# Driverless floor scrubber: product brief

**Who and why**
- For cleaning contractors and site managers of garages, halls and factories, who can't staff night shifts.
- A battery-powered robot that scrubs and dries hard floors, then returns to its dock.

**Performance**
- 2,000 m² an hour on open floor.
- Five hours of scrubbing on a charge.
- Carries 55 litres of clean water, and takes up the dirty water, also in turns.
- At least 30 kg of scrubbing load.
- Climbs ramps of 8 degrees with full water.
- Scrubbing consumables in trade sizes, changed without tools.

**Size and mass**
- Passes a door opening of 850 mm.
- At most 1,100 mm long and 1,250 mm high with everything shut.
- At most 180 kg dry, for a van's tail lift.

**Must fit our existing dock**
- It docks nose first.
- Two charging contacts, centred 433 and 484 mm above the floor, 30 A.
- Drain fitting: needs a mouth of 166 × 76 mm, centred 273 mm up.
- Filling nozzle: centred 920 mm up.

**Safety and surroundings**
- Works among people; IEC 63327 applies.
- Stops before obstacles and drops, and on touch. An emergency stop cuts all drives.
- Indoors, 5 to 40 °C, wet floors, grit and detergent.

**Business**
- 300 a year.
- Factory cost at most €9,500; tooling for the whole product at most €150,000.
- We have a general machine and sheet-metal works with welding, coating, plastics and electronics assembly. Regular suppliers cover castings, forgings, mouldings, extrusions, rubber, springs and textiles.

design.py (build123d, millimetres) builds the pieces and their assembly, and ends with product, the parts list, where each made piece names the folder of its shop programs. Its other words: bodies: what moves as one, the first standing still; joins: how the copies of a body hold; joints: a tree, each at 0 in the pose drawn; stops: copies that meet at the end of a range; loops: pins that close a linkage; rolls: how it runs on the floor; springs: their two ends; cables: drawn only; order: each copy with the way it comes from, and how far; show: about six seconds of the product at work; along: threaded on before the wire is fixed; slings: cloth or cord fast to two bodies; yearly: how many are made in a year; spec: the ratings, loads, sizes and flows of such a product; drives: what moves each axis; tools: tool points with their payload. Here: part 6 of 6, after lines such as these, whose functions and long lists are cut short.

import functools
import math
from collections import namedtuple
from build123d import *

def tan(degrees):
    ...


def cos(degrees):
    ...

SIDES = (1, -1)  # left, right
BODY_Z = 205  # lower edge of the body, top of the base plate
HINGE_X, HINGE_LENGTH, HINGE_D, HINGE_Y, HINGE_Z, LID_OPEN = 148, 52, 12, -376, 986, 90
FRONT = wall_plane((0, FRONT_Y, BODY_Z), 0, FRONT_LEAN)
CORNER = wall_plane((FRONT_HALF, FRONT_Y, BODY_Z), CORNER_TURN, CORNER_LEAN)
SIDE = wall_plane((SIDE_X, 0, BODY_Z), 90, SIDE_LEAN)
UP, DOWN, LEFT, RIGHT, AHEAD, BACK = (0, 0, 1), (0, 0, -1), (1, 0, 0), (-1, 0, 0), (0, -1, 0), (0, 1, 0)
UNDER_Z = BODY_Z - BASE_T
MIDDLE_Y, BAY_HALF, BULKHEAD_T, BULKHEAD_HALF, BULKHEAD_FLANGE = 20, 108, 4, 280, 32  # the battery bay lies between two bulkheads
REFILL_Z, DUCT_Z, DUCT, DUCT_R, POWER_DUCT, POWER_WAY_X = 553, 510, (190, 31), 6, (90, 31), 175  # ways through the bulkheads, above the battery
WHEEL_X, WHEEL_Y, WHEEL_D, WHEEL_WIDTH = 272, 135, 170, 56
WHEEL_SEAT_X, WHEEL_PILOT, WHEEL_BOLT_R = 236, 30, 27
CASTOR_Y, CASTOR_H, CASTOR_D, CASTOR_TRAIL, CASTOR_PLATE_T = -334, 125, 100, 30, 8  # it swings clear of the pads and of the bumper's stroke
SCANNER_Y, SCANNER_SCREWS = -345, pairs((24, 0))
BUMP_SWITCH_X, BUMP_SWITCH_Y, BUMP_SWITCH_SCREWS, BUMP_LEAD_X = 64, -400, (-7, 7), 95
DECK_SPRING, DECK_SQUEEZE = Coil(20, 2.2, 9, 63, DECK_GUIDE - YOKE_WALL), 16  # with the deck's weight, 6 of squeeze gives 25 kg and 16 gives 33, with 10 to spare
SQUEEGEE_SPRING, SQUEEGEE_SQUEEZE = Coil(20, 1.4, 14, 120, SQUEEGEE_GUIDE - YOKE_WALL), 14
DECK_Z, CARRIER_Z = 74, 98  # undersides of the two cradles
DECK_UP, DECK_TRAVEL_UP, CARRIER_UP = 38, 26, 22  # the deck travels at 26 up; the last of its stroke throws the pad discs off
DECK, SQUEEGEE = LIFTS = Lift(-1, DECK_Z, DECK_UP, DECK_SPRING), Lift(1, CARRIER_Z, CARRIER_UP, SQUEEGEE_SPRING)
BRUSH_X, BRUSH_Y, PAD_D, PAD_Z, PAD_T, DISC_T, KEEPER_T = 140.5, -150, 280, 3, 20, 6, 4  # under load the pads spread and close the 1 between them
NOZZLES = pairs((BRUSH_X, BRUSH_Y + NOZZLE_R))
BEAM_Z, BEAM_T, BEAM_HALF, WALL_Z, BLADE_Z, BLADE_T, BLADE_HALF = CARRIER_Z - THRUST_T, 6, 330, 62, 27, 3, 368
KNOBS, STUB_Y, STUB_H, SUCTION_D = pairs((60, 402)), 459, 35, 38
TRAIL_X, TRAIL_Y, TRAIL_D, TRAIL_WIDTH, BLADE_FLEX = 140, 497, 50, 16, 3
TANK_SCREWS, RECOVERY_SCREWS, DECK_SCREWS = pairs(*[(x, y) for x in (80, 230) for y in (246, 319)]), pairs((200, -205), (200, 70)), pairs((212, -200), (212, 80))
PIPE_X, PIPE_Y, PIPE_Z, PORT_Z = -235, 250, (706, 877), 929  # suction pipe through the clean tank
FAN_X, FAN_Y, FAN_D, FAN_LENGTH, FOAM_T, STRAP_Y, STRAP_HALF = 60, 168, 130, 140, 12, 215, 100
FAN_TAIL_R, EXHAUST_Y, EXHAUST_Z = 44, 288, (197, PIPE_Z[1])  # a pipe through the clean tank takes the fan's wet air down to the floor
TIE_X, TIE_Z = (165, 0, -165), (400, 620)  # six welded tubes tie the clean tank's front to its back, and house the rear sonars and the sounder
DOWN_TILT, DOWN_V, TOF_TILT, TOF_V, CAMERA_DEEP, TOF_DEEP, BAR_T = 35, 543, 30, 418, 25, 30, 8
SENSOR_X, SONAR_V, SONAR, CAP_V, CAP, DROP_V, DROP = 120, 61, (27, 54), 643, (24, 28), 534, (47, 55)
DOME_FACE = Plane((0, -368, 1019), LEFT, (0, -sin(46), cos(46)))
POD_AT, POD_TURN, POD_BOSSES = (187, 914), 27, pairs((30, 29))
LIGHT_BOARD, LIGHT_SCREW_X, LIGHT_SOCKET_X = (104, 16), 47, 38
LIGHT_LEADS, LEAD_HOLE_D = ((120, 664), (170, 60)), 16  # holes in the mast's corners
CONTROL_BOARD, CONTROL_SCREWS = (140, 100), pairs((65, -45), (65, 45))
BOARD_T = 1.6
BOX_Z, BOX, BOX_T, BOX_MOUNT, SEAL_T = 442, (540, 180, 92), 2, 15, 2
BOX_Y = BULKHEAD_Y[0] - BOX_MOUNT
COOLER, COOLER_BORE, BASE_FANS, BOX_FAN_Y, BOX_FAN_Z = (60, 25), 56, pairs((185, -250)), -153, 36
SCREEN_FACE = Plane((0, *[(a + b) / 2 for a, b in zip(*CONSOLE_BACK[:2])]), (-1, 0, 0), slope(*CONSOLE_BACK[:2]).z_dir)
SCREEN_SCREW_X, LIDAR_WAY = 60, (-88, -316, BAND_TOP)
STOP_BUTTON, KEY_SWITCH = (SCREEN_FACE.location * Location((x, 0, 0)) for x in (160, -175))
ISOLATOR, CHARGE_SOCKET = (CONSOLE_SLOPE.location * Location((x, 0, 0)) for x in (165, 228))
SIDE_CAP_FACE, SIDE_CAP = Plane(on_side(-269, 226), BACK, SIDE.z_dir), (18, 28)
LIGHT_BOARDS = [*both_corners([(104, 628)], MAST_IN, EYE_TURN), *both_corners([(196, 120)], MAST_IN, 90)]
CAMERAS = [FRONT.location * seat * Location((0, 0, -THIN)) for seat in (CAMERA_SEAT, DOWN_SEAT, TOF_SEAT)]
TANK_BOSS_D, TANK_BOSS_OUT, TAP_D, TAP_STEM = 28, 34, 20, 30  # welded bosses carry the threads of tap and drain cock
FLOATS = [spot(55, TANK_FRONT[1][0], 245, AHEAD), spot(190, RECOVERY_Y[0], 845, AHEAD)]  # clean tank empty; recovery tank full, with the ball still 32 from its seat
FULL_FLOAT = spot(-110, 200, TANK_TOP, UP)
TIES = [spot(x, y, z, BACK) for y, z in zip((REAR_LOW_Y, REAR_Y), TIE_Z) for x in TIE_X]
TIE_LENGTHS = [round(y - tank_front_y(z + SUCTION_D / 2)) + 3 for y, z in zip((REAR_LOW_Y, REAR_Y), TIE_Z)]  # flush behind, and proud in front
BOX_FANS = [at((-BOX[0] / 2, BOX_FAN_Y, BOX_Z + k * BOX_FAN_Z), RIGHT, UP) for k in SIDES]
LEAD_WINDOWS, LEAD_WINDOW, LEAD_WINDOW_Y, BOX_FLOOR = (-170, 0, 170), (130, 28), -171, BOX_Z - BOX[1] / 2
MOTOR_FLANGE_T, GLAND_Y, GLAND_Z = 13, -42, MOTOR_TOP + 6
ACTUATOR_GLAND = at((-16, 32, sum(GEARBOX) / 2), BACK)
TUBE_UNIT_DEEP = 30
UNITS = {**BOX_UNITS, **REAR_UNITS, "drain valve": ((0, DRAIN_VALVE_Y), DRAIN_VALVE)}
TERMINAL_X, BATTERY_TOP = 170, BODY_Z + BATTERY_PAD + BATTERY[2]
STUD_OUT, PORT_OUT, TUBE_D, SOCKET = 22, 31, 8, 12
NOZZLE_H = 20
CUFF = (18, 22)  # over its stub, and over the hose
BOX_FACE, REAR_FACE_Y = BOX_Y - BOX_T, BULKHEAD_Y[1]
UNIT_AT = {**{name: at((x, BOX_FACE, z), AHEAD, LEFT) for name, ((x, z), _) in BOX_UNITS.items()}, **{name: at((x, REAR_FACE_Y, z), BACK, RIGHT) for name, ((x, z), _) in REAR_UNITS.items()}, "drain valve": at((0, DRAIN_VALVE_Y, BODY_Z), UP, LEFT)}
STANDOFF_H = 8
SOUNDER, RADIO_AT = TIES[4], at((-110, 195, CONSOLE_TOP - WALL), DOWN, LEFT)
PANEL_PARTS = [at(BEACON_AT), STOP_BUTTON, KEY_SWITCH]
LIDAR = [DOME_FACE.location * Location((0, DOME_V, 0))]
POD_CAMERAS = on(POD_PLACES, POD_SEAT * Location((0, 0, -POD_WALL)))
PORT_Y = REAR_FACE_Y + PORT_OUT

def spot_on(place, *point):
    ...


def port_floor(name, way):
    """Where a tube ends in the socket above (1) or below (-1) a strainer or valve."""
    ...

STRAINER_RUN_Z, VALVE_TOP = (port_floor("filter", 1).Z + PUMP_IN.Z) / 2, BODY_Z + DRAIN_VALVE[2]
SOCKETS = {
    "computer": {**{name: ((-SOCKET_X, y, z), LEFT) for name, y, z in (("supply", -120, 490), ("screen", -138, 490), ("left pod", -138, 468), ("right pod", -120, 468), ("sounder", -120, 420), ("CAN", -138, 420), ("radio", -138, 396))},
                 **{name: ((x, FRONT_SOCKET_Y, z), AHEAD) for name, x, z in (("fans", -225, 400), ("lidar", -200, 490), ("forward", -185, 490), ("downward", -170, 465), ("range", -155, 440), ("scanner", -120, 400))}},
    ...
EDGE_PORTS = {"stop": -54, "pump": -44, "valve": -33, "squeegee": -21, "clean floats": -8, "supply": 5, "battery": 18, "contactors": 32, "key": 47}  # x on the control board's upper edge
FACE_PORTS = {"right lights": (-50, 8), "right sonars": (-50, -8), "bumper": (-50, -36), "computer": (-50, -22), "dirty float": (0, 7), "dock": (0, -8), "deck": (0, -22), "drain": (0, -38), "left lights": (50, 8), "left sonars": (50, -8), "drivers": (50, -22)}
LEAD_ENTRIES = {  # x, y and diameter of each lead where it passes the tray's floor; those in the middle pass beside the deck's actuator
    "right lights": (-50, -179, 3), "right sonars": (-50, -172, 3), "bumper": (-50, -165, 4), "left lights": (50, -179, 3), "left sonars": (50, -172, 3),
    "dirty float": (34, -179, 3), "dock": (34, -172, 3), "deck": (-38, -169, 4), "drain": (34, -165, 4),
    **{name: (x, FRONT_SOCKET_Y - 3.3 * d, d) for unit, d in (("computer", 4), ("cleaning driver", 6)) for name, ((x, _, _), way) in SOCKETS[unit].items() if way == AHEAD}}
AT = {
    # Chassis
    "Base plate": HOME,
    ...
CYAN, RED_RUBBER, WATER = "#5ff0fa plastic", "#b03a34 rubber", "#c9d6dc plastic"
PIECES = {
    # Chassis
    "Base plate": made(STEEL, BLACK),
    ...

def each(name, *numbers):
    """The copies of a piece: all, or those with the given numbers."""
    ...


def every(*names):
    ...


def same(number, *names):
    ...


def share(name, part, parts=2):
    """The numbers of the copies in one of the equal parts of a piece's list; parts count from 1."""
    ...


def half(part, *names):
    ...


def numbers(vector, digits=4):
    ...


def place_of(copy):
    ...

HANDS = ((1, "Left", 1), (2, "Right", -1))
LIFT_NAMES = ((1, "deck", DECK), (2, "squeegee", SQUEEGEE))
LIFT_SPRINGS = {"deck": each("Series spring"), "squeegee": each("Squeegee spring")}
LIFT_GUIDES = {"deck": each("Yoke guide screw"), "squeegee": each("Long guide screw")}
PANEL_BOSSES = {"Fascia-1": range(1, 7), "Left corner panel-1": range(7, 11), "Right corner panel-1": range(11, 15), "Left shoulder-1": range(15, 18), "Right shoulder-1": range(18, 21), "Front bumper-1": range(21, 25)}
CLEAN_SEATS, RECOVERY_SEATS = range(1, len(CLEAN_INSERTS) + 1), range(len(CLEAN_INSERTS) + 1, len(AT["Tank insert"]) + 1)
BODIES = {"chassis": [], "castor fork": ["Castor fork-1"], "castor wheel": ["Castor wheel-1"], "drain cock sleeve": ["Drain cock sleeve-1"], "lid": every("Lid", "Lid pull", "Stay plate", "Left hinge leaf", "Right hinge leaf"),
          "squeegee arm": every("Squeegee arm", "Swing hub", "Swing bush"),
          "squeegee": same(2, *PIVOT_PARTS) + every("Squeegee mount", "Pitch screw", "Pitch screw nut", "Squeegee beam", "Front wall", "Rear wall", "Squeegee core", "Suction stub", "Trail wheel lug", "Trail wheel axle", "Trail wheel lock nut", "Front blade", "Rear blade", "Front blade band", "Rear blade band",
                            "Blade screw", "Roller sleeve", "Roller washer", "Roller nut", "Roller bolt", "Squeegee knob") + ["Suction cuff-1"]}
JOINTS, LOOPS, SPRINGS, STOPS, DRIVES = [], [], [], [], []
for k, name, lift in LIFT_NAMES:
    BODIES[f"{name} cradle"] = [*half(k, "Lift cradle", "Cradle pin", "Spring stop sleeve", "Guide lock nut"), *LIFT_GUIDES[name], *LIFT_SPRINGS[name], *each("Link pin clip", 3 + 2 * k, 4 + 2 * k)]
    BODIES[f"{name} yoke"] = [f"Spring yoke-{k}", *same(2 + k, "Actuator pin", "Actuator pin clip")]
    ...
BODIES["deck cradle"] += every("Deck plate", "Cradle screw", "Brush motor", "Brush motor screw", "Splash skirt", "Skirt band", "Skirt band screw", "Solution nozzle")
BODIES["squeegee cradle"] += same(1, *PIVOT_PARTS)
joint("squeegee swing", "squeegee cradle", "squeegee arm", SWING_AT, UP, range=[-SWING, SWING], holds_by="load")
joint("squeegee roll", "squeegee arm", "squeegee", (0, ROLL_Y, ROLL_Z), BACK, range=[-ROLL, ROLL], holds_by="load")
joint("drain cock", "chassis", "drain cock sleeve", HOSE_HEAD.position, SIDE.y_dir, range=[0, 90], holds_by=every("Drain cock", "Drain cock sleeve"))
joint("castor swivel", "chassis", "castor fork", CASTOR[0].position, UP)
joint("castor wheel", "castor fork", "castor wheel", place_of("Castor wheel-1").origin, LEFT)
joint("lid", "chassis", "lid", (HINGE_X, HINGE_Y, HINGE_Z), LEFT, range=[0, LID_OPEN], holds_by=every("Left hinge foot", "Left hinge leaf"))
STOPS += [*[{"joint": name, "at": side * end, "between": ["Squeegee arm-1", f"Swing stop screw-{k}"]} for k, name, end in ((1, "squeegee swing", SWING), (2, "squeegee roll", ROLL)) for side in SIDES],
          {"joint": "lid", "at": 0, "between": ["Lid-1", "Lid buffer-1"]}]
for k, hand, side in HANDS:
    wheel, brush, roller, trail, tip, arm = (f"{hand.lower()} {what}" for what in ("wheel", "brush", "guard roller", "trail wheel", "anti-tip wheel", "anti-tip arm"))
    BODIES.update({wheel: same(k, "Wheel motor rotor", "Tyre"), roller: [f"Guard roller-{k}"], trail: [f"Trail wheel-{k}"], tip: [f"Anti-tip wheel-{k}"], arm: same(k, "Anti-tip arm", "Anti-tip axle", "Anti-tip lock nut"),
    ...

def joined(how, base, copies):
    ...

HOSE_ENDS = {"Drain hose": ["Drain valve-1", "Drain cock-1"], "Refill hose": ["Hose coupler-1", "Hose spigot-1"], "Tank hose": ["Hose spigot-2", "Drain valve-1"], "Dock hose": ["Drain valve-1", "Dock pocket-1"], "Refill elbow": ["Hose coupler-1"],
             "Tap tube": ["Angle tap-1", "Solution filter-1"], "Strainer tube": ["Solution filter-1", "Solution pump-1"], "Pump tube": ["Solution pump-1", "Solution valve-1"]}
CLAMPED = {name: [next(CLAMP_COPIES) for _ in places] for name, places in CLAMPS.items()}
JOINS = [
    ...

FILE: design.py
    *joined("weld", "Front bulkhead-1", half(1, "Actuator lug")), *joined("weld", "Rear bulkhead-1", half(2, "Actuator lug")),
    *joined("weld", "Squeegee beam-1", every("Front wall", "Rear wall", "Suction stub", "Trail wheel lug")), *joined("glue", "Squeegee beam-1", half(1, "Squeegee core")), *[[*each("Squeegee core", k, k + 2), "glue"] for k in (1, 2)],
    *[join for k in range(1, 5) for join in joined("press", f"Lift link-{k}", each("Link bush", *share("Link bush", k, 4)))],
    *joined("press", "Base plate-1", each("Base grommet")), *joined("press", "Sensor mast-1", each("Mast grommet")),
    *joined("press", "Electronics tray-1", every("Board standoff", "Tray clinch nut", "Tray edging")), *joined("press", "Sensor mast-1", each("Clinch nut", *range(1, 9))),
    *joined("press", "Tank tray-1", each("Clinch nut", *range(13, 17))), *joined("press", "Base plate-1", each("Clinch nut", *range(17, 21))),
    *joined("press", "Front bulkhead-1", half(1, "Duct edging")), *joined("press", "Rear bulkhead-1", [*half(2, "Duct edging"), "Power duct edging-1"]),
    *joined("press", "Left side cover-1", each("Clinch nut", 9, 10)), *joined("press", "Right side cover-1", each("Clinch nut", 11, 12)),
    *joined("weld", "Squeegee arm-1", each("Swing hub")), *[join for k in (1, 2) for join in joined("press", f"Swing hub-{k}", half(k, "Swing bush"))], ["Lead seal-1", "Electronics tray-1", "glue"],
    *joined("press", "Clean tank-1", each("Tank insert", *CLEAN_SEATS)), *joined("press", "Recovery tank-1", each("Tank insert", *RECOVERY_SEATS)), ["Refill check valve-1", "Hose spigot-1", "press"],
    *joined("weld", "Clean tank-1", ["Hose spigot-1", *every("Suction pipe", "Exhaust pipe", "Overflow pipe", "Lower tank tie", "Upper tank tie", "Tank boss", "Filler neck")]), *joined("weld", "Recovery tank-1", ["Hose spigot-2", *each("Air spigot")]),
    *joined("press", "Air spigot-1", each("Suction elbow", 1, 2)), ["Suction elbow-3", "Suction fan-1", "press"], *joined("press", "Air spigot-2", every("Float cage", "Fan duct")), ["Suction fan-1", "Fan duct-1", "press"], ["Fan silencer-1", "Suction fan-1", "glue"], ["Refill elbow-1", "Dock pocket-2", "press"],
    *joined("press", "Clean tank-1", each("Float seal", 1, 3)), ["Float seal-2", "Recovery tank-1", "press"], *[[switch, seal, "press"] for switch, seal in zip(every("Float switch", "Full switch"), each("Float seal"))],
    *[[unit, tie, "press"] for unit, tie in zip([*each("Rear sonar", 1, 2, 3, 4), "Sounder-1", "Rear sonar-5"], every("Lower tank tie", "Upper tank tie"))],
    *joined("glue", "Base plate-1", each("Rear drop sensor")), ["Tank collar-1", "Band-1", "glue"], ["Radio module-1", "Band-1", "glue"],
    ["Suction cuff-1", "Suction stub-1", "press"], ["Suction cuff-2", "Suction pipe-1", "press"],
    *[join for name, ends in HOSE_ENDS.items() for join in joined("press", f"{name}-1", ends)], *[join for name, clamps in CLAMPED.items() for join in joined("clamp", f"{name}-1", clamps)],
    ["Tank gasket-1", "Tank cover-1", "glue"], ["Tank gasket-1", "Recovery tank-1", "rests"], ["Debris basket-1", "Recovery tank-1", "rests"], *joined("glue", "Base plate-1", each("Battery pad")),
    *[join for panel, bosses in PANEL_BOSSES.items() for join in joined("glue", panel, each("Panel boss", *bosses))],
    *joined("glue", "Fascia-1", ["Dock pocket-1", *every("Bezel", "Drop sensor pocket", "Twin sonar", "Front sonar")]),
    *joined("glue", "Band-1", ["Dock pocket-2", *every("Refill flap", "Dome housing", "Lid buffer")]), *joined("glue", "Lid-1", every("Left hinge leaf", "Right hinge leaf", "Lid pull", "Stay plate")), ["Front rim-1", "Bumper carrier-1", "glue"],
    *[join for k, hand, _ in HANDS for join in (
        *joined("glue", f"Brush hub-{k}", half(k, "Hub magnet")), *joined("magnet", f"Pad keeper-{k}", half(k, "Hub magnet")), [*same(k, "Pad grip", "Pad disc"), "weld"], [*same(k, "Pad retainer", "Retainer base"), "snap"],
        *joined("glue", f"{hand} corner panel-1", [f"{hand} upright lens-1", *same(k, "Slanted lens", "Side sonar")]), *joined("glue", f"{hand} side cover-1", half(k, "Cover spacer")),
        [*same(k, "Drop sensor", "Drop sensor pocket"), "glue"], [f"Side camera-{k}", f"{hand} camera pod-1", "glue"], [f"Side rim-{k}", f"{hand} side skirt-1", "glue"],
        [*same(k, "Lid stay", "Stay plate"), "sew"])]]


# Order of assembly
def put(copies, way=None, travel=60):
    return [{"put": [copies] if isinstance(copies, str) else copies, **({"from": numbers(way), "travel": travel} if way else {})}]


def axial(copies, travel=45, axis=UP):
    """Each comes along an axis of its own; those that come the same way go in together."""
    ways = {}
    for copy in copies:
        place = place_of(copy)
        ways.setdefault(tuple(numbers(place.from_local_coords(axis) - place.origin)), []).append(copy)
    return [step for way, together in ways.items() for step in put(together, way, travel)]


def by_way(copies, *moves):
    """For what needs more than one straight move to come out."""
    return [{"put": copies, "path": [numbers(move) for move in moves]}]


def unit(copies, travel=60, axis=UP):
    """The parts of one bought unit, along an axis of the first."""
    return [{**axial(copies[:1], travel, axis)[0], "put": copies}]


def group(name, way, travel, *steps):
    return [{"group": name, "steps": [step for some in steps for step in some]}, *put(f"@{name}", way, travel)]


def laid_in(name):
    """A hose is threaded through the frame and bent on to its stubs; its clamps are slid along it."""
    return [{"put": [f"{name}-1"], "in_place": "threaded"}, *clamps_of(name)]


def clamps_of(name):
    return [{"put": [copy], "along": f"{name}-1"} for copy in CLAMPED.get(name, [])]


def in_turn(*steps):
    return [step for some in steps for step in some]


def lift_steps(k, name, lift):
    return in_turn(put(half(k, "Spring stop sleeve"), UP), put(LIFT_SPRINGS[name], UP), put(f"Spring yoke-{k}", UP), axial(LIFT_GUIDES[name], lift.fitted + 20), axial(half(k, "Guide lock nut"), 20),
                   *[group(f"{name} link {n}", (0, -lift.way, 0), 90, put(f"Lift link-{n}"), axial(each("Link bush", *share("Link bush", n, 4)), 10)) for n in (2 * k - 1, 2 * k)],
                   axial(half(k, "Cradle pin"), 110), axial(each("Link pin clip", 3 + 2 * k, 4 + 2 * k), 14, RIGHT),
                   put(same(k, "Actuator housing", "Actuator rod"), UP), axial([f"Actuator pin-{2 + k}"], 80), put(f"Actuator pin clip-{2 + k}", UP))


def bosses_of(panel, travel=25):
    return axial(each("Panel boss", *PANEL_BOSSES[panel]), travel, DOWN)


def panel_screws(panel):
    return axial(each("Boss screw", *PANEL_BOSSES[panel]), 14)


def camera_steps(k, parts):
    return in_turn(group(f"camera {k}", -place_of(f"Camera bar-{k}").z_dir, 70, put(parts), axial([f"Camera bar-{k}"], 30, DOWN), axial(each("Camera screw", 2 * k - 1, 2 * k), 20)))


def outward(side, plane):
    return (side * plane.z_dir.X, plane.z_dir.Y, plane.z_dir.Z)


ORDER = in_turn(
    # chassis and running gear
    put("Base plate-1"), put(every("Keel", "Link hanger", "Anti-tip leg", "Pad ejector", "Switch bracket"), DOWN), put("Castor plate-1", DOWN), put(each("Pad stop"), DOWN, 200), put("Scanner guard-1", AHEAD, 70), put(every("Front bulkhead", "Rear bulkhead"), UP), axial(each("Actuator lug"), 20, BACK), put("Tank tray-1", UP), 
    axial(each("Clinch nut", *range(13, 21)), 10), axial(every("Base grommet", "Duct edging", "Power duct edging"), 10),
    put(each("Anti-tip spring"), DOWN), put(each("Anti-tip arm"), DOWN), axial(each("Anti-tip pin"), 30), axial(each("Anti-tip pin nut"), 20), axial(each("Anti-tip wheel"), 30), axial(each("Anti-tip axle")), axial(each("Anti-tip lock nut"), 20),
    *[group(f"{hand} wheel", DOWN, 60, put(f"Wheel bracket-{k}"), unit(same(k, "Wheel motor stator", "Wheel motor rotor", "Tyre"), 45), axial(half(k, "Wheel motor screw"))) for k, hand, _ in HANDS], axial(each("Wheel bracket screw")),
    put(every("Castor top", "Castor fork", "Castor wheel"), DOWN), axial(each("Castor screw"), 20), put("Laser scanner-1", AHEAD, 120), axial(each("Scanner screw")), axial(each("Bumper switch"), 30, DOWN), axial(each("Bumper switch screw")),
    put(each("Rear drop sensor"), DOWN), put(half(2, "Cooling fan"), UP), axial(half(2, "Cooling fan screw")),
    # actuators, brush deck and squeegee carrier
    group("deck", DOWN, 260, put("Deck plate-1"), put("Lift cradle-1", UP), axial(each("Cradle screw")), lift_steps(*LIFT_NAMES[0]),
          *[put(same(k, "Brush motor", "Brush motor shaft"), UP) for k, _, _ in HANDS], axial(each("Brush motor screw")), axial(each("Solution nozzle")),
          *[group(f"{hand} hub", DOWN, 60, put(f"Brush hub-{k}"), put(half(k, "Hub magnet", "Hub dog"), DOWN, 20)) for k, hand, _ in HANDS], put(each("Hub washer"), DOWN), put(each("Hub screw"), DOWN),
          *[group(f"{hand} pad", DOWN, 30, put(f"Pad keeper-{k}"), *[put(half(k, name), DOWN) for name in ("Pad disc", "Retainer base", "Retainer screw", "Pad grip")]) for k, hand, _ in HANDS],
          put(each("Splash skirt"), DOWN, 90), put(each("Skirt band"), DOWN, 90), axial(each("Skirt band screw"), 20)),
    group("squeegee carrier", DOWN, 260, put("Lift cradle-2"), lift_steps(*LIFT_NAMES[1]), axial(["Swing stop screw-1"]), axial(["Swing stop nut-1"], 20),
          group("squeegee arm", DOWN, 70, put("Squeegee arm-1"), axial(each("Swing hub"), 30, DOWN), axial(each("Swing bush"), 20, DOWN),
                group("squeegee mount", BACK, 30, put("Squeegee mount-1"), axial(["Swing stop screw-2"], 20), axial(["Swing stop nut-2"], 20), axial(each("Pitch screw nut"), 20), axial(each("Pitch screw"), 20)),
                put("Swing pin-2", AHEAD), axial(["Swing pin nut-2"], 20)),
          put("Swing pin-1", DOWN), axial(["Swing pin nut-1"], 20)),
    put(each("Floor pad"), DOWN), put(each("Pad retainer"), DOWN), by_way(each("Hanger pin"), (110, 0, 0), (0, 30, 0), (0, 0, -200)), axial(each("Link pin clip", 1, 2, 3, 4), 14, RIGHT), axial(each("Actuator pin", 1, 2), 40), axial(each("Actuator pin clip", 1, 2), 10, RIGHT),
    # electrics and water gear
    axial(every("Main contactor", "Second contactor", "Charge contactor", "Main fuse", "Branch fuse", "Lift fuse", "Charge fuse", "Converter", "Solution pump", "Solution filter", "Solution valve", "Drain valve")), axial(each("Rear unit screw")[:-2]), by_way(each("Rear unit screw")[-2:], (0, 0, 15), (0, -250, 0)),
    laid_in("Strainer tube"), laid_in("Pump tube"), axial(each("Hose clip", 2, 3)), axial(each("Hose clip screw", 2, 3)), axial(each("Electronics mount")),
    group("electronics", AHEAD, 150, put("Electronics tray-1"), axial(each("Board standoff"), 20, DOWN), axial(every("Tray clinch nut", "Tray edging"), 10), axial(every("Control board", "Navigation computer", "Wheel driver", "Cleaning driver"), 80), axial(every("Control board screw", "Box unit screw")),
          put("Lead seal-1", DOWN), axial(half(1, "Cooling fan")), axial(half(1, "Cooling fan screw"))),
    axial(each("Electronics mount screw"), 100),
    put(each("Battery pad"), UP), put("Battery-1", LEFT, 580), axial(each("Battery clamp"), 100, LEFT), *[by_way(half(k, "Battery clamp screw"), (0, 0, 20), (side * 90, 0, 0)) for k, _, side in HANDS],
    put(each("Bumper post"), DOWN), *[by_way(half(k, "Bumper post screw"), (0, 0, 20), (side * 90, 0, 0)) for k, _, side in HANDS], axial(each("Bumper mount"), 25),
    # tanks and fan
    [{"group": "clean tank", "steps": in_turn(
        put("Clean tank-1"), axial([*each("Tank insert", *CLEAN_SEATS), "Hose spigot-1", *each("Tank boss"), *each("Float seal", 1, 3)], 22), axial(["Angle tap-1"]),
        put(every("Lower tank tie", "Upper tank tie"), BACK, 245), axial(every("Rear sonar", "Sounder")), put("Overflow pipe-1", UP, 680), axial(["Float switch-1", "Refill check valve-1"], 70), axial(["Full switch-1"], 160), put("Suction pipe-1", UP, 140),
        put("Suction cuff-2", DOWN, 25), put("Exhaust pipe-1", UP, 680), unit(every("Filler neck", "Filler cap")), axial(["Hose clip-1"], 60), axial(["Hose clip screw-1"], 50))},
     {"put": ["@clean tank"], "path": [[0, 0, TANK_BOSS_OUT + 2], [0, 260, 0]]}], axial(["Tank drain cock-1"]), axial(each("Tank washer", *range(1, len(TANK_SCREWS) + 1)), 20), axial(each("Clean tank screw")),
    laid_in("Tap tube"), group("drain hose", LEFT, 60, put("Drain hose-1"), unit(every("Drain cock", "Drain cock sleeve"))), clamps_of("Drain hose"),
    group("recovery tank", UP, 180, put("Recovery tank-1"), axial([*each("Tank insert", *RECOVERY_SEATS), "Hose spigot-2", "Float seal-2", *each("Air spigot")], 30), axial(["Float switch-2"], 70),
          [{"put": ["Suction elbow-2"], "path": [[0, -80, 0], [150, 0, 0], [0, 0, 90]]}, {"put": every("Float cage", "Float ball"), "path": [[0, -80, 0], [0, 0, 170]]}], put(["Suction elbow-1", "Fan duct-1"], BACK)),
    *[by_way(copies, (0, 0, -20), (side * 160, 0, 0)) for k, _, side in HANDS for copies in (each("Tank washer", *[len(TANK_SCREWS) + n for n in share("Recovery tank screw", k)]), half(k, "Recovery tank screw"))],
    laid_in("Tank hose"),
    group("fan", BACK, 60, put("Suction fan-1"), put("Fan silencer-1", AHEAD, 120)), put("Fan strap-1", UP, 170), axial(each("Fan strap screw")), [{"put": ["Suction elbow-3"], "in_place": "threaded"}],
    put(each("Tank shim"), UP), put(each("Handle bracket"), UP), axial(each("Handle bracket screw")),
    # front: as it comes on, its low pocket's stub slides into the dock hose
    put("Dock hose-1", AHEAD, 40), clamps_of("Dock hose"),
    group("front", AHEAD, 420, put("Sensor mast-1"), axial(each("Clinch nut", *range(1, 9)), 10), axial(each("Mast grommet"), 10), axial(each("Light board"), 20), axial(each("Light board screw"), 20),
          group("fascia", FRONT.z_dir, 120, put("Fascia-1"), axial(["Bezel-1", "Dock pocket-1"], 110), bosses_of("Fascia-1"), axial(every("Drop sensor pocket", "Twin sonar", "Front sonar"), 20, DOWN), axial(each("Drop sensor"), 10, DOWN),
                axial(["Contact carrier-1"]), axial(each("Charging bar")), *[axial(each(name)) for name in ("Contact sleeve", "Contact washer", "Charging bar screw")], axial(["Dock sensor-1"], 20, DOWN)), panel_screws("Fascia-1"),
          camera_steps(1, same(1, "Depth camera", "Depth camera window")), camera_steps(2, same(2, "Depth camera", "Depth camera window")), camera_steps(3, every("Range camera", "Range camera window", "Range camera lens")),
          axial(each("Camera bar screw"), 14),
          *[in_turn(group(f"{hand} shoulder", outward(side, CORNER), 60, put(f"{hand} shoulder-1"), bosses_of(f"{hand} shoulder-1")), panel_screws(f"{hand} shoulder-1"),
                    group(f"{hand} corner", outward(side, CORNER), 60, put(f"{hand} corner panel-1"), put([f"{hand} upright lens-1", f"Slanted lens-{k}"], outward(side, CORNER)), bosses_of(f"{hand} corner panel-1"), axial([f"Side sonar-{k}"], 12, DOWN)),
                    panel_screws(f"{hand} corner panel-1")) for k, hand, side in HANDS]),
    axial(each("Foot screw", 1, 2, 3, 4)),
    # band, handle and lid
    group("band", FRONT.y_dir, 200, put("Band-1"), axial(["Dock pocket-2"], 30, DOWN), axial(["Refill elbow-1"], 40, BACK), axial(["Hose coupler-1"], 30, DOWN), clamps_of("Refill elbow"), axial(["Refill flap-1"]),
          group("dome", DOME_FACE.z_dir, 60, put("Dome housing-1"), axial(["Lidar-1"], 60, DOWN), axial(each("Lidar screw"), 20)),
          *[group(f"{hand} pod", outward(side, SIDE), 40, put(f"{hand} camera pod-1"), by_way(same(k, "Side camera", "Side camera window"), place_of(f"Side camera-{k}").z_dir * -4, place_of(f"{hand} camera pod-1").z_dir * -40)) for k, hand, side in HANDS], axial(each("Pod screw"), 14),
          axial(every("Battery isolator", "Charging socket"), 60), axial(each("Large panel nut"), 46), unit(every("Beacon base", "Beacon lamp", "Beacon cap")), unit(every("Emergency stop", "Emergency stop head")), unit(["Key switch-1"]), axial(each("Panel nut"), 34),
          axial(["Radio module-1"], 30), unit(every("Touch screen", "Touch screen glass")), axial(each("Screen screw"), 20)),
    laid_in("Refill hose"), *[put(same(k, "Lid stay", "Stay plate"), UP) for k in (1, 2)], axial(each("Band washer")), axial(each("Band screw")),
    group("handle", BACK, 60, put("Handle bar-1"), put("Left handle ear-1", LEFT), put("Right handle ear-1", RIGHT)), axial(each("Handle washer"), 90), axial(each("Handle screw"), 90),
    put("Tank collar-1", UP, 30), put("Debris basket-1", UP, 140), group("tank cover", UP, 40, put("Tank cover-1"), put("Tank gasket-1", DOWN)),
    *[put(every(f"{hand} hinge foot", f"{hand} hinge leaf"), UP) for _, hand, _ in HANDS], axial(each("Hinge screw")), put(each("Lid buffer"), UP), group("lid", UP, 120, put("Lid-1"), put("Lid pull-1", UP, 30)),
    # with all leads plugged in: electronics cover, bumper, side covers and squeegee
    put("Electronics cover-1", LEFT, 620), axial(each("Electronics cover screw"), 20),
    group("bumper", AHEAD, 660, put("Bumper carrier-1"), put("Front rim-1", AHEAD), group("bumper shell", UP, 90, put("Front bumper-1"), bosses_of("Front bumper-1")), panel_screws("Front bumper-1"),
          *[in_turn(put(f"{hand} side skirt-1", (side, 0, 0)), put(f"Skirt hanger-{k}", (-side, 0, 0)), put(f"Side rim-{k}", (side, 0, 0))) for k, hand, side in HANDS], axial(each("Side skirt screw"), 20)), axial(each("Bumper mount screw"), 140),
    *[group(f"{hand} cover", (side, 0, 0), 60, put(f"{hand} side cover-1"), axial(each("Clinch nut", 7 + 2 * k, 8 + 2 * k), 10), axial(half(k, "Cover spacer"), 20, DOWN)) for k, hand, side in HANDS],
    axial(each("Cover screw")), axial(each("Foot screw", 5, 6, 7, 8), 20),
    group("squeegee", BACK, 160, put("Squeegee beam-1"), put(every("Front wall", "Rear wall", "Trail wheel lug"), DOWN), put("Suction stub-1", UP), put("Suction cuff-1", UP), *[put(half(k, "Squeegee core"), DOWN) for k in (1, 2)],
          put("Front blade-1", AHEAD), put("Front blade band-1", AHEAD), put("Rear blade-1", DOWN), put("Rear blade band-1", DOWN), axial(each("Blade screw"), 12), axial(each("Trail wheel"), 30), axial(each("Trail wheel axle")), axial(each("Trail wheel lock nut"), 20),
          *[group(f"{hand} roller", UP, 30, put(f"Roller bolt-{k}"), *[put(copy, DOWN) for copy in (f"Roller nut-{k}", f"Roller washer-{2 * k}", f"Roller sleeve-{k}", f"Guard roller-{k}", f"Roller washer-{2 * k - 1}")]) for k, hand, _ in HANDS]),
    axial(each("Squeegee knob")))

# Supply rails
#   Pack, 25.6 V 200 Ah, 100 A fuse, isolator on the console, all in 16 mm2. Behind the isolator:
#   Drive rail, through two contactors in series: 65 A with every motor at its rating, 134 A for seconds. Cleaning driver and wheel driver (16 mm2, each
#     with its own fuse inside) and, through the 7.5 A fuse, the control board's two bridges (5.8 A at their limit).
#   Branch, 10 A fuse: converter (3.5 A) and control board (3 A), which fuses pump, valves, lamps and the control circuit singly.
#   Charging, 40 A fuse, 6 mm2, 30 A: the socket on the console, which also wakes a flat pack, and the bars, through the charge contactor that the
#     control board closes once the dock sensor answers.
#   Control circuit, 1 A fuse, through the key switch (0.5 A): the board's regulator, the converter's remote input and all three coils. With the key off
#     nothing is supplied. Two of the stop button's four contacts each carry one drive contactor's coil (0.13 A); either cuts the drive rail. The other
#     two go to the wheel driver: one opens its safe torque off input, the other the supply loop of both brakes (0.8 A), which so close however
#     long the turning motors keep the rail up. The controller reads the mirror contacts and the rail, and doesn't start again until both contactors have dropped.
#   12 V from the converter, 10 A: computer, and from its ports lidar, scanner, screen, the five cameras, radio, sounder and the four cooling fans (0.7 A).
#   5 V from the control board's regulator, 1 A: its controller, dock sensor, and the sonars and drop sensors of front and rear, on one serial line.
# Loads
#   Wheel motors (13 A, 35 A peak), their encoders and brakes: wheel driver, one hybrid lead each. Brush motors (10 A, 22 A peak) with their Hall encoders,
#     and the fan (14 A): cleaning driver. Both drivers, the pack and the computer share the control board's CAN; it runs on from the wheel driver to the cleaning driver.
#   Actuators (2.5 A) and their potentiometers: the control board's two bridges. Pump, solution valve, drain valve, contactor coils, lights and beacon: its
#     switched outputs. Each of the three floats has an input of its own. The four bumper switches are in series, on an input and on the wheel driver's inhibit.
#   The dock fills only while the robot asks for it by radio, and the full switch ends that. The robot backs at a creep, with the sounder on, and stops on
#     its five rear sonars and two rear drop sensors.
#   Washing on the level draws 34.3 A: fan 12, brushes 13, wheels 5, electronics and their cooling 3.3, pump and valve 1. That is five hours on 86% of the pack.
# The suction hose and the two tubes to the brushes move with the lifts, and stand among the cables; plugs, lugs and cable ties are left out
def run(d, corners, body="chassis"):
    """Points and directions along straight runs between the corners, with a bend of more than three diameters' radius at each."""
    corners = [Vector(*corner) for corner in corners]
    ways = [(b - a).normalized() for a, b in zip(corners, corners[1:])]
    stops = [(corners[0], ways[0])]
    for corner, before, after in zip(corners[1:], ways, ways[1:]):
        turn, radius = before.get_angle(after) / 2, 3.25 * d
        reach = radius * tan(turn)
        stops += [(corner - before * reach, before), (corner + (after - before).normalized() * (radius / cos(turn) - radius), (before + after).normalized()), (corner + after * reach, after)]
    return [[body, numbers(point, 1), numbers(way, 3)] for point, way in (*stops, (corners[-1], ways[-1]))]


def lead(d, *corners, finish="black rubber", start=(), end=()):
    return {"d": d, "finish": finish, "through": [*start, *(run(d, corners) if corners else []), *end]}


def hold(body, point, way):
    return [[body, numbers(Vector(*point), 1), numbers(Vector(*way).normalized(), 3)]]


def socket(name, port):
    return SOCKETS[name][port][0]


def stud(name, side):
    (x, z), (width, high, _) = UNITS[name]
    return (x + side * width / 4, REAR_FACE_Y + STUD_OUT, z + high / 2 + 5)


def edge_port(name, y=146):
    """From behind the rear bulkhead through the duct, and down into a socket on the control board's upper edge."""
    x, z, board = EDGE_PORTS[name], DUCT_Z + 7, BOX_Y - STANDOFF_H - BOARD_T - 3
    return [(x, y, z), (x, board, z), (x, board, BOX_Z + CONTROL_BOARD[1] / 2)]


def board_socket(name, y):
    """Into a socket on the control board's face."""
    x, z = FACE_PORTS[name]
    return [(x, y, BOX_Z + z), (x, BOX_Y - STANDOFF_H - BOARD_T - 6, BOX_Z + z)]


def up_to_board(name):
    x, y, _ = LEAD_ENTRIES[name]
    return [(x, y, DRIP_Z), *([(x, y, BOX_FLOOR + 25)] if x != FACE_PORTS[name][0] else []), *board_socket(name, y)]


def face_port(name, y):
    """From ahead under the box, which makes a drip loop, and up through its floor to the control board."""
    return [(LEAD_ENTRIES[name][0], y, DRIP_Z), *up_to_board(name)]


def front_socket(name, port, y):
    (x, mouth, z), lane = socket(name, port), LEAD_ENTRIES[port][1]
    return [(x, y, DRIP_Z), (x, lane, DRIP_Z), (x, lane, z), (x, mouth, z)]


def through_duct(x, y):
    """From behind the rear bulkhead into the box, below the other leads."""
    return [(x, 146, DUCT_Z - 10), (x, y, DUCT_Z - 10)]


def tie_lead(k, *corners):
    """From the unit in one of the tank's ties, and out of the tie's front."""
    x, y, z = TIES[k].position
    return [(x, y - TUBE_UNIT_DEEP, z), (x, y - TIE_LENGTHS[k // 3] - 11, z), *corners]


def between_tanks(x, lane, z=890):
    """Down the gap between the tanks and round the tray's rear edge."""
    return [(x, 121.5, z), (x, 121.5, 700), (lane, 146, 600)]


def actuator_gland(lift):
    gland = Plane(lift.actuator * ACTUATOR_GLAND)
    return gland.origin, gland.z_dir


def to_console(lane, place, x):
    """Up the gap between the tanks, to a terminal at the back of a part in the console."""
    return [(lane, 152, 600), (lane, 121.5, 700), (lane, 121.5, 890), spot_on(place, x, 0, -95), spot_on(place, x, 0, -46)]


def wall_spot(side, wall, u, v, depth):
    x, y, z = wall.from_local_coords((u, v, -depth))
    return (side * x, y, z)


def camera_lead(k, deep, port, y):
    back = [spot_on(CAMERAS[k], -34, 13, -z) for z in (deep, deep + 26)]
    return lead(4, *back, (back[1].X - 50, y, back[1].Z - 20), (socket("computer", port)[0], y, 560), *front_socket("computer", port, y))


def sensor_chain(side, hand):
    """Sonars and drop sensor of one side, from each to the next and on to the control board; then its two light boards."""
    def front(u, v, depth):
        return wall_spot(side, FRONT, u, v, depth)

    def corner(u, v, depth):
        return wall_spot(side, CORNER, u, v, depth)

    def lamp(board, end):
        return spot_on(LIGHT_BOARDS[board + (side < 0)], side * end * LIGHT_SOCKET_X, LIGHT_BOARD[1] / 2, BOARD_T + 2)

    (u, v), low = LIGHT_LEADS
    drop, cap = spot_on(AT["Drop sensor"][side < 0], 0, 0, -6), SIDE_CAP_FACE.origin
    return [lead(3, front(SENSOR_X, CAP_V, 9), front(SENSOR_X, CAP_V, 36), front(SENSOR_X, DROP_V + 23, 36), drop),
            lead(3, drop, front(SENSOR_X - 6, DROP_V + 23, 48), front(SENSOR_X - 6, 420, 60), *face_port(f"{hand} sonars", -290)),
            lead(3, front(SENSOR_X - 2, SONAR_V, 9), front(SENSOR_X - 2, SONAR_V, 40), front(SENSOR_X + 2, 300, 54), front(SENSOR_X + 2, DROP_V + 23, 54), drop),
            lead(3, (side * (cap.X - 9), cap.Y, cap.Z), (side * 270, cap.Y, cap.Z), front(SENSOR_X + 10, SONAR_V, 60), front(SENSOR_X + 2, SONAR_V, 30), front(SENSOR_X + 2, SONAR_V, 9)),
            lead(3, lamp(2, -1), corner(*low, 6), corner(*low, 36), corner(150, 200, 36), corner(u + 2, v, 36), corner(u + 2, v, 6), lamp(0, 1)),
            lead(3, lamp(0, -1), corner(80, 646, 6), corner(u - 2, v, 6), corner(u - 2, v, 42), corner(100, 560, 60), *face_port(f"{hand} lights", -270))]


RED_LEAD, LOOP_Y, DRIP_Z = "red rubber", 192, BOX_FLOOR - 22
PLUS, MINUS = ((x, MIDDLE_Y, BATTERY_TOP + 13) for x in (TERMINAL_X, TERMINAL_X - 60))
CABLES = [
    # hoses; the suction hose is wire-reinforced polyurethane stretch hose, 750 long at rest and 1100 drawn out, so that it follows lift and swing
    lead(SUCTION_D, start=[*hold("squeegee", AT["Suction cuff"][0].position, UP), *hold("squeegee", spot_on(AT["Suction cuff"][0], 0, 0, CUFF[1]), UP)], finish="#2c2d2f rubber",
         end=[*hold("chassis", (-222, 442, 405), (-0.6, -0.1, 1)), *hold("chassis", (-273, 371, 555), (-0.05, -0.95, 1)), *hold("chassis", (-260, 294, 632), (0.3, -1, 0.8)), *hold("chassis", spot_on(AT["Suction cuff"][1], 0, 0, CUFF[1]), UP), *hold("chassis", (PIPE_X, PIPE_Y, PIPE_Z[0]), UP)]),
    lead(TUBE_D, port_floor("valve", -1), (-62, PORT_Y, 320), (-100, PORT_Y, 250), (-100, PORT_Y, 170), (-110, 60, 170), end=hold("deck cradle", (*NOZZLES[1], DECK_Z + NOZZLE_H), DOWN), finish=WATER),
    lead(TUBE_D, spot_on(UNIT_AT["valve"], 16, -11, PORT_OUT), (-116, PORT_Y, 369), (-116, 212, 369), (-116, 210, 430), (100, 205, 430), (100, PORT_Y, 340), (100, PORT_Y, 170), (110, 60, 170), end=hold("deck cradle", (*NOZZLES[0], DECK_Z + NOZZLE_H), DOWN), finish=WATER),
    # power
    lead(8, PLUS, (TERMINAL_X + 10, 50, PLUS[2]), (195, 95, DUCT_Z), (195, 152, DUCT_Z), stud("fuse", -1), finish=RED_LEAD),
    lead(8, stud("fuse", 1), (214, 170, 515), *to_console(200, ISOLATOR, 8), finish=RED_LEAD),
    lead(8, stud("second contactor", 1), (243, 190, 418), (205, 182, 500), *to_console(186, ISOLATOR, -8), finish=RED_LEAD),
    lead(8, stud("second contactor", -1), (221, LOOP_Y, 418), (171, LOOP_Y, 393), stud("main contactor", 1), finish=RED_LEAD),
    lead(8, stud("main contactor", -1), (79, 156, 400), (79, 156, 510), (79, -131, 510), socket("cleaning driver", "plus"), finish=RED_LEAD),
    lead(8, MINUS, (68, -20, 470), (68, -70, 503), (68, -146, 503), socket("cleaning driver", "minus")),
    *[lead(8, a, (79, *a[1:]), (79, *b[1:]), b, finish=finish) for pole, finish in (("plus", RED_LEAD), ("minus", "black rubber")) for a, b in [(socket("cleaning driver", f"{pole} out"), socket("wheel driver", pole))]],
    lead(6, spot_on(AT["Charging bar screw"][0], 0, 0, 4), (25, -330, 484), (45, -262, REFILL_Z), (45, 165, REFILL_Z), (118, 200, 420), (122, 160, 308), stud("charge contactor", -1), finish=RED_LEAD),
    lead(6, stud("charge contactor", 1), (180, 208, 308), (232, 208, 400), (236, 176, 557), stud("charge fuse", -1), finish=RED_LEAD),
    lead(6, stud("second contactor", 1), (262, 188, 425), (262, 176, 557), stud("charge fuse", 1), finish=RED_LEAD),
    lead(6, stud("charge fuse", -1), *to_console(228, CHARGE_SOCKET, -8), finish=RED_LEAD),
    lead(6, MINUS, (160, 90, DUCT_Z), (160, 152, DUCT_Z), *to_console(214, CHARGE_SOCKET, 8)),
    lead(6, spot_on(AT["Charging bar screw"][1], 0, 0, 4), (25, -320, 433), (65, -255, REFILL_Z), (65, -50, REFILL_Z), (MINUS[0], 10, 520), MINUS),
    lead(4, stud("second contactor", 1), (225, 176, 432), (140, 176, 480), stud("branch fuse", 1), finish=RED_LEAD),
    lead(4, stud("main contactor", -1), (149, 150, 436), stud("lift fuse", 1), finish=RED_LEAD),
    lead(4, stud("lift fuse", -1), (86, 141, 440), (70, 138, 474), (5, 138, 478), *edge_port("supply", 138), finish=RED_LEAD),
    lead(4, stud("branch fuse", -1), (110, 186, 478), (197, 182, 405), (197, 142, 343), (242, 142, 343), socket("converter", "in"), finish=RED_LEAD),
    lead(4, MINUS, (140, 90, DUCT_Z), (140, 146, DUCT_Z), (150, 146, 430), (190, 146, 410), (190, 148, 338), (242, 148, 338), socket("converter", "in")),
    lead(4, socket("converter", "out"), (222, 142, 334), (190, 186, 334), (120, 186, 440), (-70, 186, 485), (-70, 150, 504), (-70, -120, 504), socket("computer", "supply")),
    lead(4, stud("branch fuse", -1), (92, 141, 482), (5, 141, 484), *edge_port("supply"), finish=RED_LEAD),
    lead(4, MINUS, (50, 60, 490), *edge_port("supply", 60)),
    # motors
    lead(7, (WHEEL_SEAT_X - 8, WHEEL_Y, WHEEL_D / 2 + 10), (135, 145, WHEEL_D / 2 + 10), (135, PORT_Y, 170), (135, PORT_Y, 222), (112, 190, 270), (88, 190, 430), (59, 160, 450), (59, 160, 516), (59, -130, 516), (59, -130, 412), socket("wheel driver", "left")),
    lead(7, (8 - WHEEL_SEAT_X, WHEEL_Y, WHEEL_D / 2 + 10), (-135, 145, WHEEL_D / 2 + 10), (-135, PORT_Y, 170), (-135, PORT_Y, 212), (-100, 140, 245), (-100, 140, 400), (-82, 178, 440), (-82, 178, 516), (-82, -156, 516), (-82, -156, 374), (60, -150, 374), socket("wheel driver", "right")),
    lead(6, (FAN_X + FAN_TAIL_R, EXHAUST_Y, PORT_Z), (146, EXHAUST_Y, 915), *between_tanks(148, 110, 900), (88, 146, 560), (88, 146, 506), (86, -126, 506), (84, -126, 464), socket("cleaning driver", "fan")),
    lead(6, *front_socket("cleaning driver", "left", -225), start=[*hold("deck cradle", (BRUSH_X, BRUSH_Y + GLAND_Y, GLAND_Z), AHEAD), *hold("chassis", (178, -262, 312), LEFT)]),
    lead(6, (-70, -285, 315), (198, -285, DRIP_Z), *front_socket("cleaning driver", "right", -225)[1:], start=hold("deck cradle", (-BRUSH_X, BRUSH_Y + GLAND_Y, GLAND_Z), AHEAD)),
    lead(4, *up_to_board("deck")[1:], start=[*hold("deck actuator", *actuator_gland(DECK)), *hold("chassis", (-52, -152, 318), (0, -1, 0.6)), *hold("chassis", (*LEAD_ENTRIES["deck"][:2], BOX_FLOOR - 6), UP)]),
    lead(4, (48, 176, 372), (48, 176, 425), (-21, 142, 450), *edge_port("squeegee", 142), start=hold("squeegee actuator", *actuator_gland(SQUEEGEE))),
    lead(4, (-185, PORT_Y, 465), (-185, PORT_Y, 486), (-44, 150, 486), *edge_port("pump")),
    lead(4, (-62, 192, 393), (-62, 192, 420), (-33, 146, 470), *edge_port("valve")),
    lead(4, (26, -203, VALVE_TOP), (26, -203, 305), *up_to_board("drain")),
    # controls
    lead(4, (138, 146, 350), (116, 140, 350), (66, 140, 420), (32, 142, 455), *edge_port("contactors", 142)),
    lead(3, (160, 150, 303), (160, 150, 332)), lead(3, (182, 165, 372), (210, 165, 372)), lead(3, (182, 145, 285), (210, 145, 285)),
    lead(4, (18, 70, BATTERY_TOP), *edge_port("battery", 70)),
    lead(4, spot_on(STOP_BUTTON, 0, 0, -34), *between_tanks(-160, -55, 914), *edge_port("stop")),
    lead(4, spot_on(STOP_BUTTON, 0, 0, -34), *between_tanks(-150, 38, 914), *through_duct(38, -122), (38, -122, 388), socket("wheel driver", "stop")),
    lead(4, spot_on(KEY_SWITCH, 0, 0, -34), *between_tanks(164, 44, 914), *edge_port("key")),
    lead(3, spot_on(PANEL_PARTS[0], 0, 0, -34), (180, 200, 990), *between_tanks(174, 50, 922), *edge_port("key")),
    lead(3, spot_on(FLOATS[0], 0, 0, 14), (55, 196, 245), (46, 142, 300), (38, 140, 420), (-8, 138, 470), *edge_port("clean floats", 138)),
    lead(3, spot_on(FULL_FLOAT, 0, 0, 14), (-110, 200, 890), *between_tanks(-100, -40), *edge_port("clean floats")),
    lead(3, spot_on(FLOATS[1], 0, 0, 14), (190, -272, 845), (110, -268, 520), *face_port("dirty float", -268)),
    *[lead(3, (side * (BUMP_SWITCH_X + 7), BUMP_SWITCH_Y, 116), (side * 86, BUMP_SWITCH_Y, 116), (side * 84, -284, 124), *[(side * BUMP_LEAD_X, y, z) for y, z in ((-284, 170), (CASTOR_Y, 175), (CASTOR_Y, 330))], *face_port("bumper", -280)) for side in SIDES],
    *[lead(3, *[(side * x, y, z) for x, y, z in ((295, 14, 118), (256, 14, 118), (256, 14, 188), (256, -280, 188), (BUMP_LEAD_X + 6, CASTOR_Y, 186), (BUMP_LEAD_X + 6, CASTOR_Y, 330))], *face_port("bumper", -280)) for side in SIDES],
    lead(3, spot_on(AT["Dock sensor"][0], 0, 0, -12), *face_port("dock", -300)),
    lead(3, socket("computer", "CAN"), (-90, -138, 420), (-74, -150, 420), *board_socket("computer", -150)),
    lead(3, socket("wheel driver", "CAN"), (84, -146, 388), (72, -150, 420), *board_socket("drivers", -150)),
    *[lead(3, a, (94, *a[1:]), (94, *b[1:]), b) for a, b in [(socket("wheel driver", "CAN out"), socket("cleaning driver", "CAN"))]],
    *[cable for _, hand, side in HANDS for cable in sensor_chain(side, hand.lower())],
    # rear drop sensors and sonars, from each to the next and on to the control board; sounder, radio and cooling fans
    *[cable for (_, hand, side), k in zip(HANDS, (0, 2)) for cable in (
        lead(3, *tie_lead(k, (side * 128, 210, 300), *[(side * x, y, z) for x, y, z in ((128, 160, 240), (128, 160, 190), (139, 185, 190), (139, 322, 190), (178, 322, UNDER_Z - 3))])),
        lead(3, *tie_lead(k, (side * TIE_X[0], 208, 450)), *tie_lead(k + 3, (side * TIE_X[0], 146, 590))[::-1]),
        lead(3, *tie_lead(k + 3, (side * 50, 146, 560)), *through_duct(side * 50, -140), *board_socket(f"{hand.lower()} sonars", -140)))],
    lead(3, *tie_lead(1), *tie_lead(0)[::-1]),
    lead(3, *tie_lead(4, (-58, 146, 560)), *through_duct(-58, -132), (-58, -132, 420), (-82, -120, 420), socket("computer", "sounder")),
    lead(4, spot_on(RADIO_AT, 0, 0, 14), (-110, 195, 990), *between_tanks(-84, -36, 914), *through_duct(-36, -138), (-36, -138, 396), socket("computer", "radio")),
    *[lead(3, spot_on(fan, 0, -COOLER[0] / 2, 12), (-282, -205, fan.position.Z), (-282, -205, DRIP_Z), *front_socket("computer", "fans", -205)) for fan in BOX_FANS],
    *[lead(3, (x, y - COOLER[0] / 2, BODY_Z + 12), (x, y - 46, BODY_Z + 12), (x, y - 46, 300), *front_socket("computer", "fans", y - 46)) for x, y in BASE_FANS],
    # cameras, scanners and screen
    camera_lead(0, CAMERA_DEEP, "forward", -300), camera_lead(1, CAMERA_DEEP, "downward", -285), camera_lead(2, TOF_DEEP, "range", -270),
    lead(4, spot_on(LIDAR[0], -19, 4, -22), (*LIDAR_WAY[:2], 1000), (*LIDAR_WAY[:2], 940), (-200, -275, 800), *front_socket("computer", "lidar", -275)),
    lead(4, (0, SCANNER_Y, UNDER_Z), (0, SCANNER_Y, 220), (-150, -310, 222), *front_socket("computer", "scanner", -290)),
    lead(4, SCREEN_FACE.origin, spot_on(SCREEN_FACE.location, 0, 0, -22), (-45, 235, 1005), *between_tanks(-45, -64, 914), (-64, 146, 504), (-64, -138, 504), socket("computer", "screen")),
    *[lead(4, spot_on(POD_CAMERAS[k - 1], 0, 0, -6), (side * 272, *POD_AT), (side * 272, POD_AT[0], 866), (side * 268, 121.5, 866), *between_tanks(side * 262, side * 130, 820), (side * 130, 152, 530), (lane, 152, 530), (lane, 152, 503), (lane, y, 503), (lane, y, 468), socket("computer", f"{hand.lower()} pod"))
      for (k, hand, side), lane, y in zip(HANDS, (-76, -88), (-138, -120))],
]


def lifts(deck, squeegee, squeeze=(0, 0)):
    """Both actuators; squeeze is how far each runs on against its springs."""
    return {"deck lift": deck + squeeze[0], "deck yoke": -squeeze[0], "squeegee lift": squeegee + squeeze[1], "squeegee yoke": -squeeze[1]}


ON_THE_FLOOR = (PAD_Z, BLADE_Z)  # the blades are drawn straight, and their last 3 of travel go into the springs
SCRUBBING = lifts(*ON_THE_FLOOR, (DECK_SQUEEZE, SQUEEGEE_SQUEEZE + BLADE_FLEX))
product = {
    "name": "Autonomous floor scrubber robot",
    "yearly": 300,
    "pieces": {name: piece if "bought" in piece else {"folder": name.lower().replace(" ", "_").replace("-", "_"), **piece} for name, piece in PIECES.items()},
    "bodies": BODIES, "joins": JOINS, "joints": JOINTS, "loops": LOOPS, "springs": SPRINGS, "stops": STOPS, "drives": DRIVES, "cables": CABLES, "order": ORDER,
    "slings": [[copy, "chassis", "lid"] for copy in each("Lid stay")],
    "rolls": {"along": AHEAD, "wheels": [["left wheel", "Tyre-1"], ["right wheel", "Tyre-2"], ["castor wheel", "Castor wheel-1"]]},
    "tools": [{"on": "Clean tank-1", "at": [0, 288, 560], "payload_kg": 55}],  # the water that it carries
    "show": [{"move": {"lid": LID_OPEN}, "seconds": 0.8}, {"move": {"lid": 0}, "seconds": 0.6}, {"light": True, "seconds": 0.2},
             {"move": lifts(*ON_THE_FLOOR), "seconds": 0.8}, {"move": SCRUBBING, "seconds": 0.3},
             {"move": {**SCRUBBING, "roll": 400, "left brush": 1440, "right brush": -1440, "squeegee swing": 12}, "seconds": 1.4, "steady": True},
             {"move": {**SCRUBBING, "roll": 800, "left brush": 2880, "right brush": -2880, "squeegee swing": 0}, "seconds": 1.4, "steady": True},
             {"move": lifts(-DECK_TRAVEL_UP, -CARRIER_UP), "seconds": 1}],
    "spec": {"grams": 162000,
             "volts": 25.6, "run_hours": 5,
             # from the suction hose's end through the recovery tank to the fan
             "flows": [{"of": "air", "in": [PIPE_X, PIPE_Y, PIPE_Z[0] + 5], "out": [FAN_X, FAN_Y - 10, PORT_Z], "bore": 28}]},
}
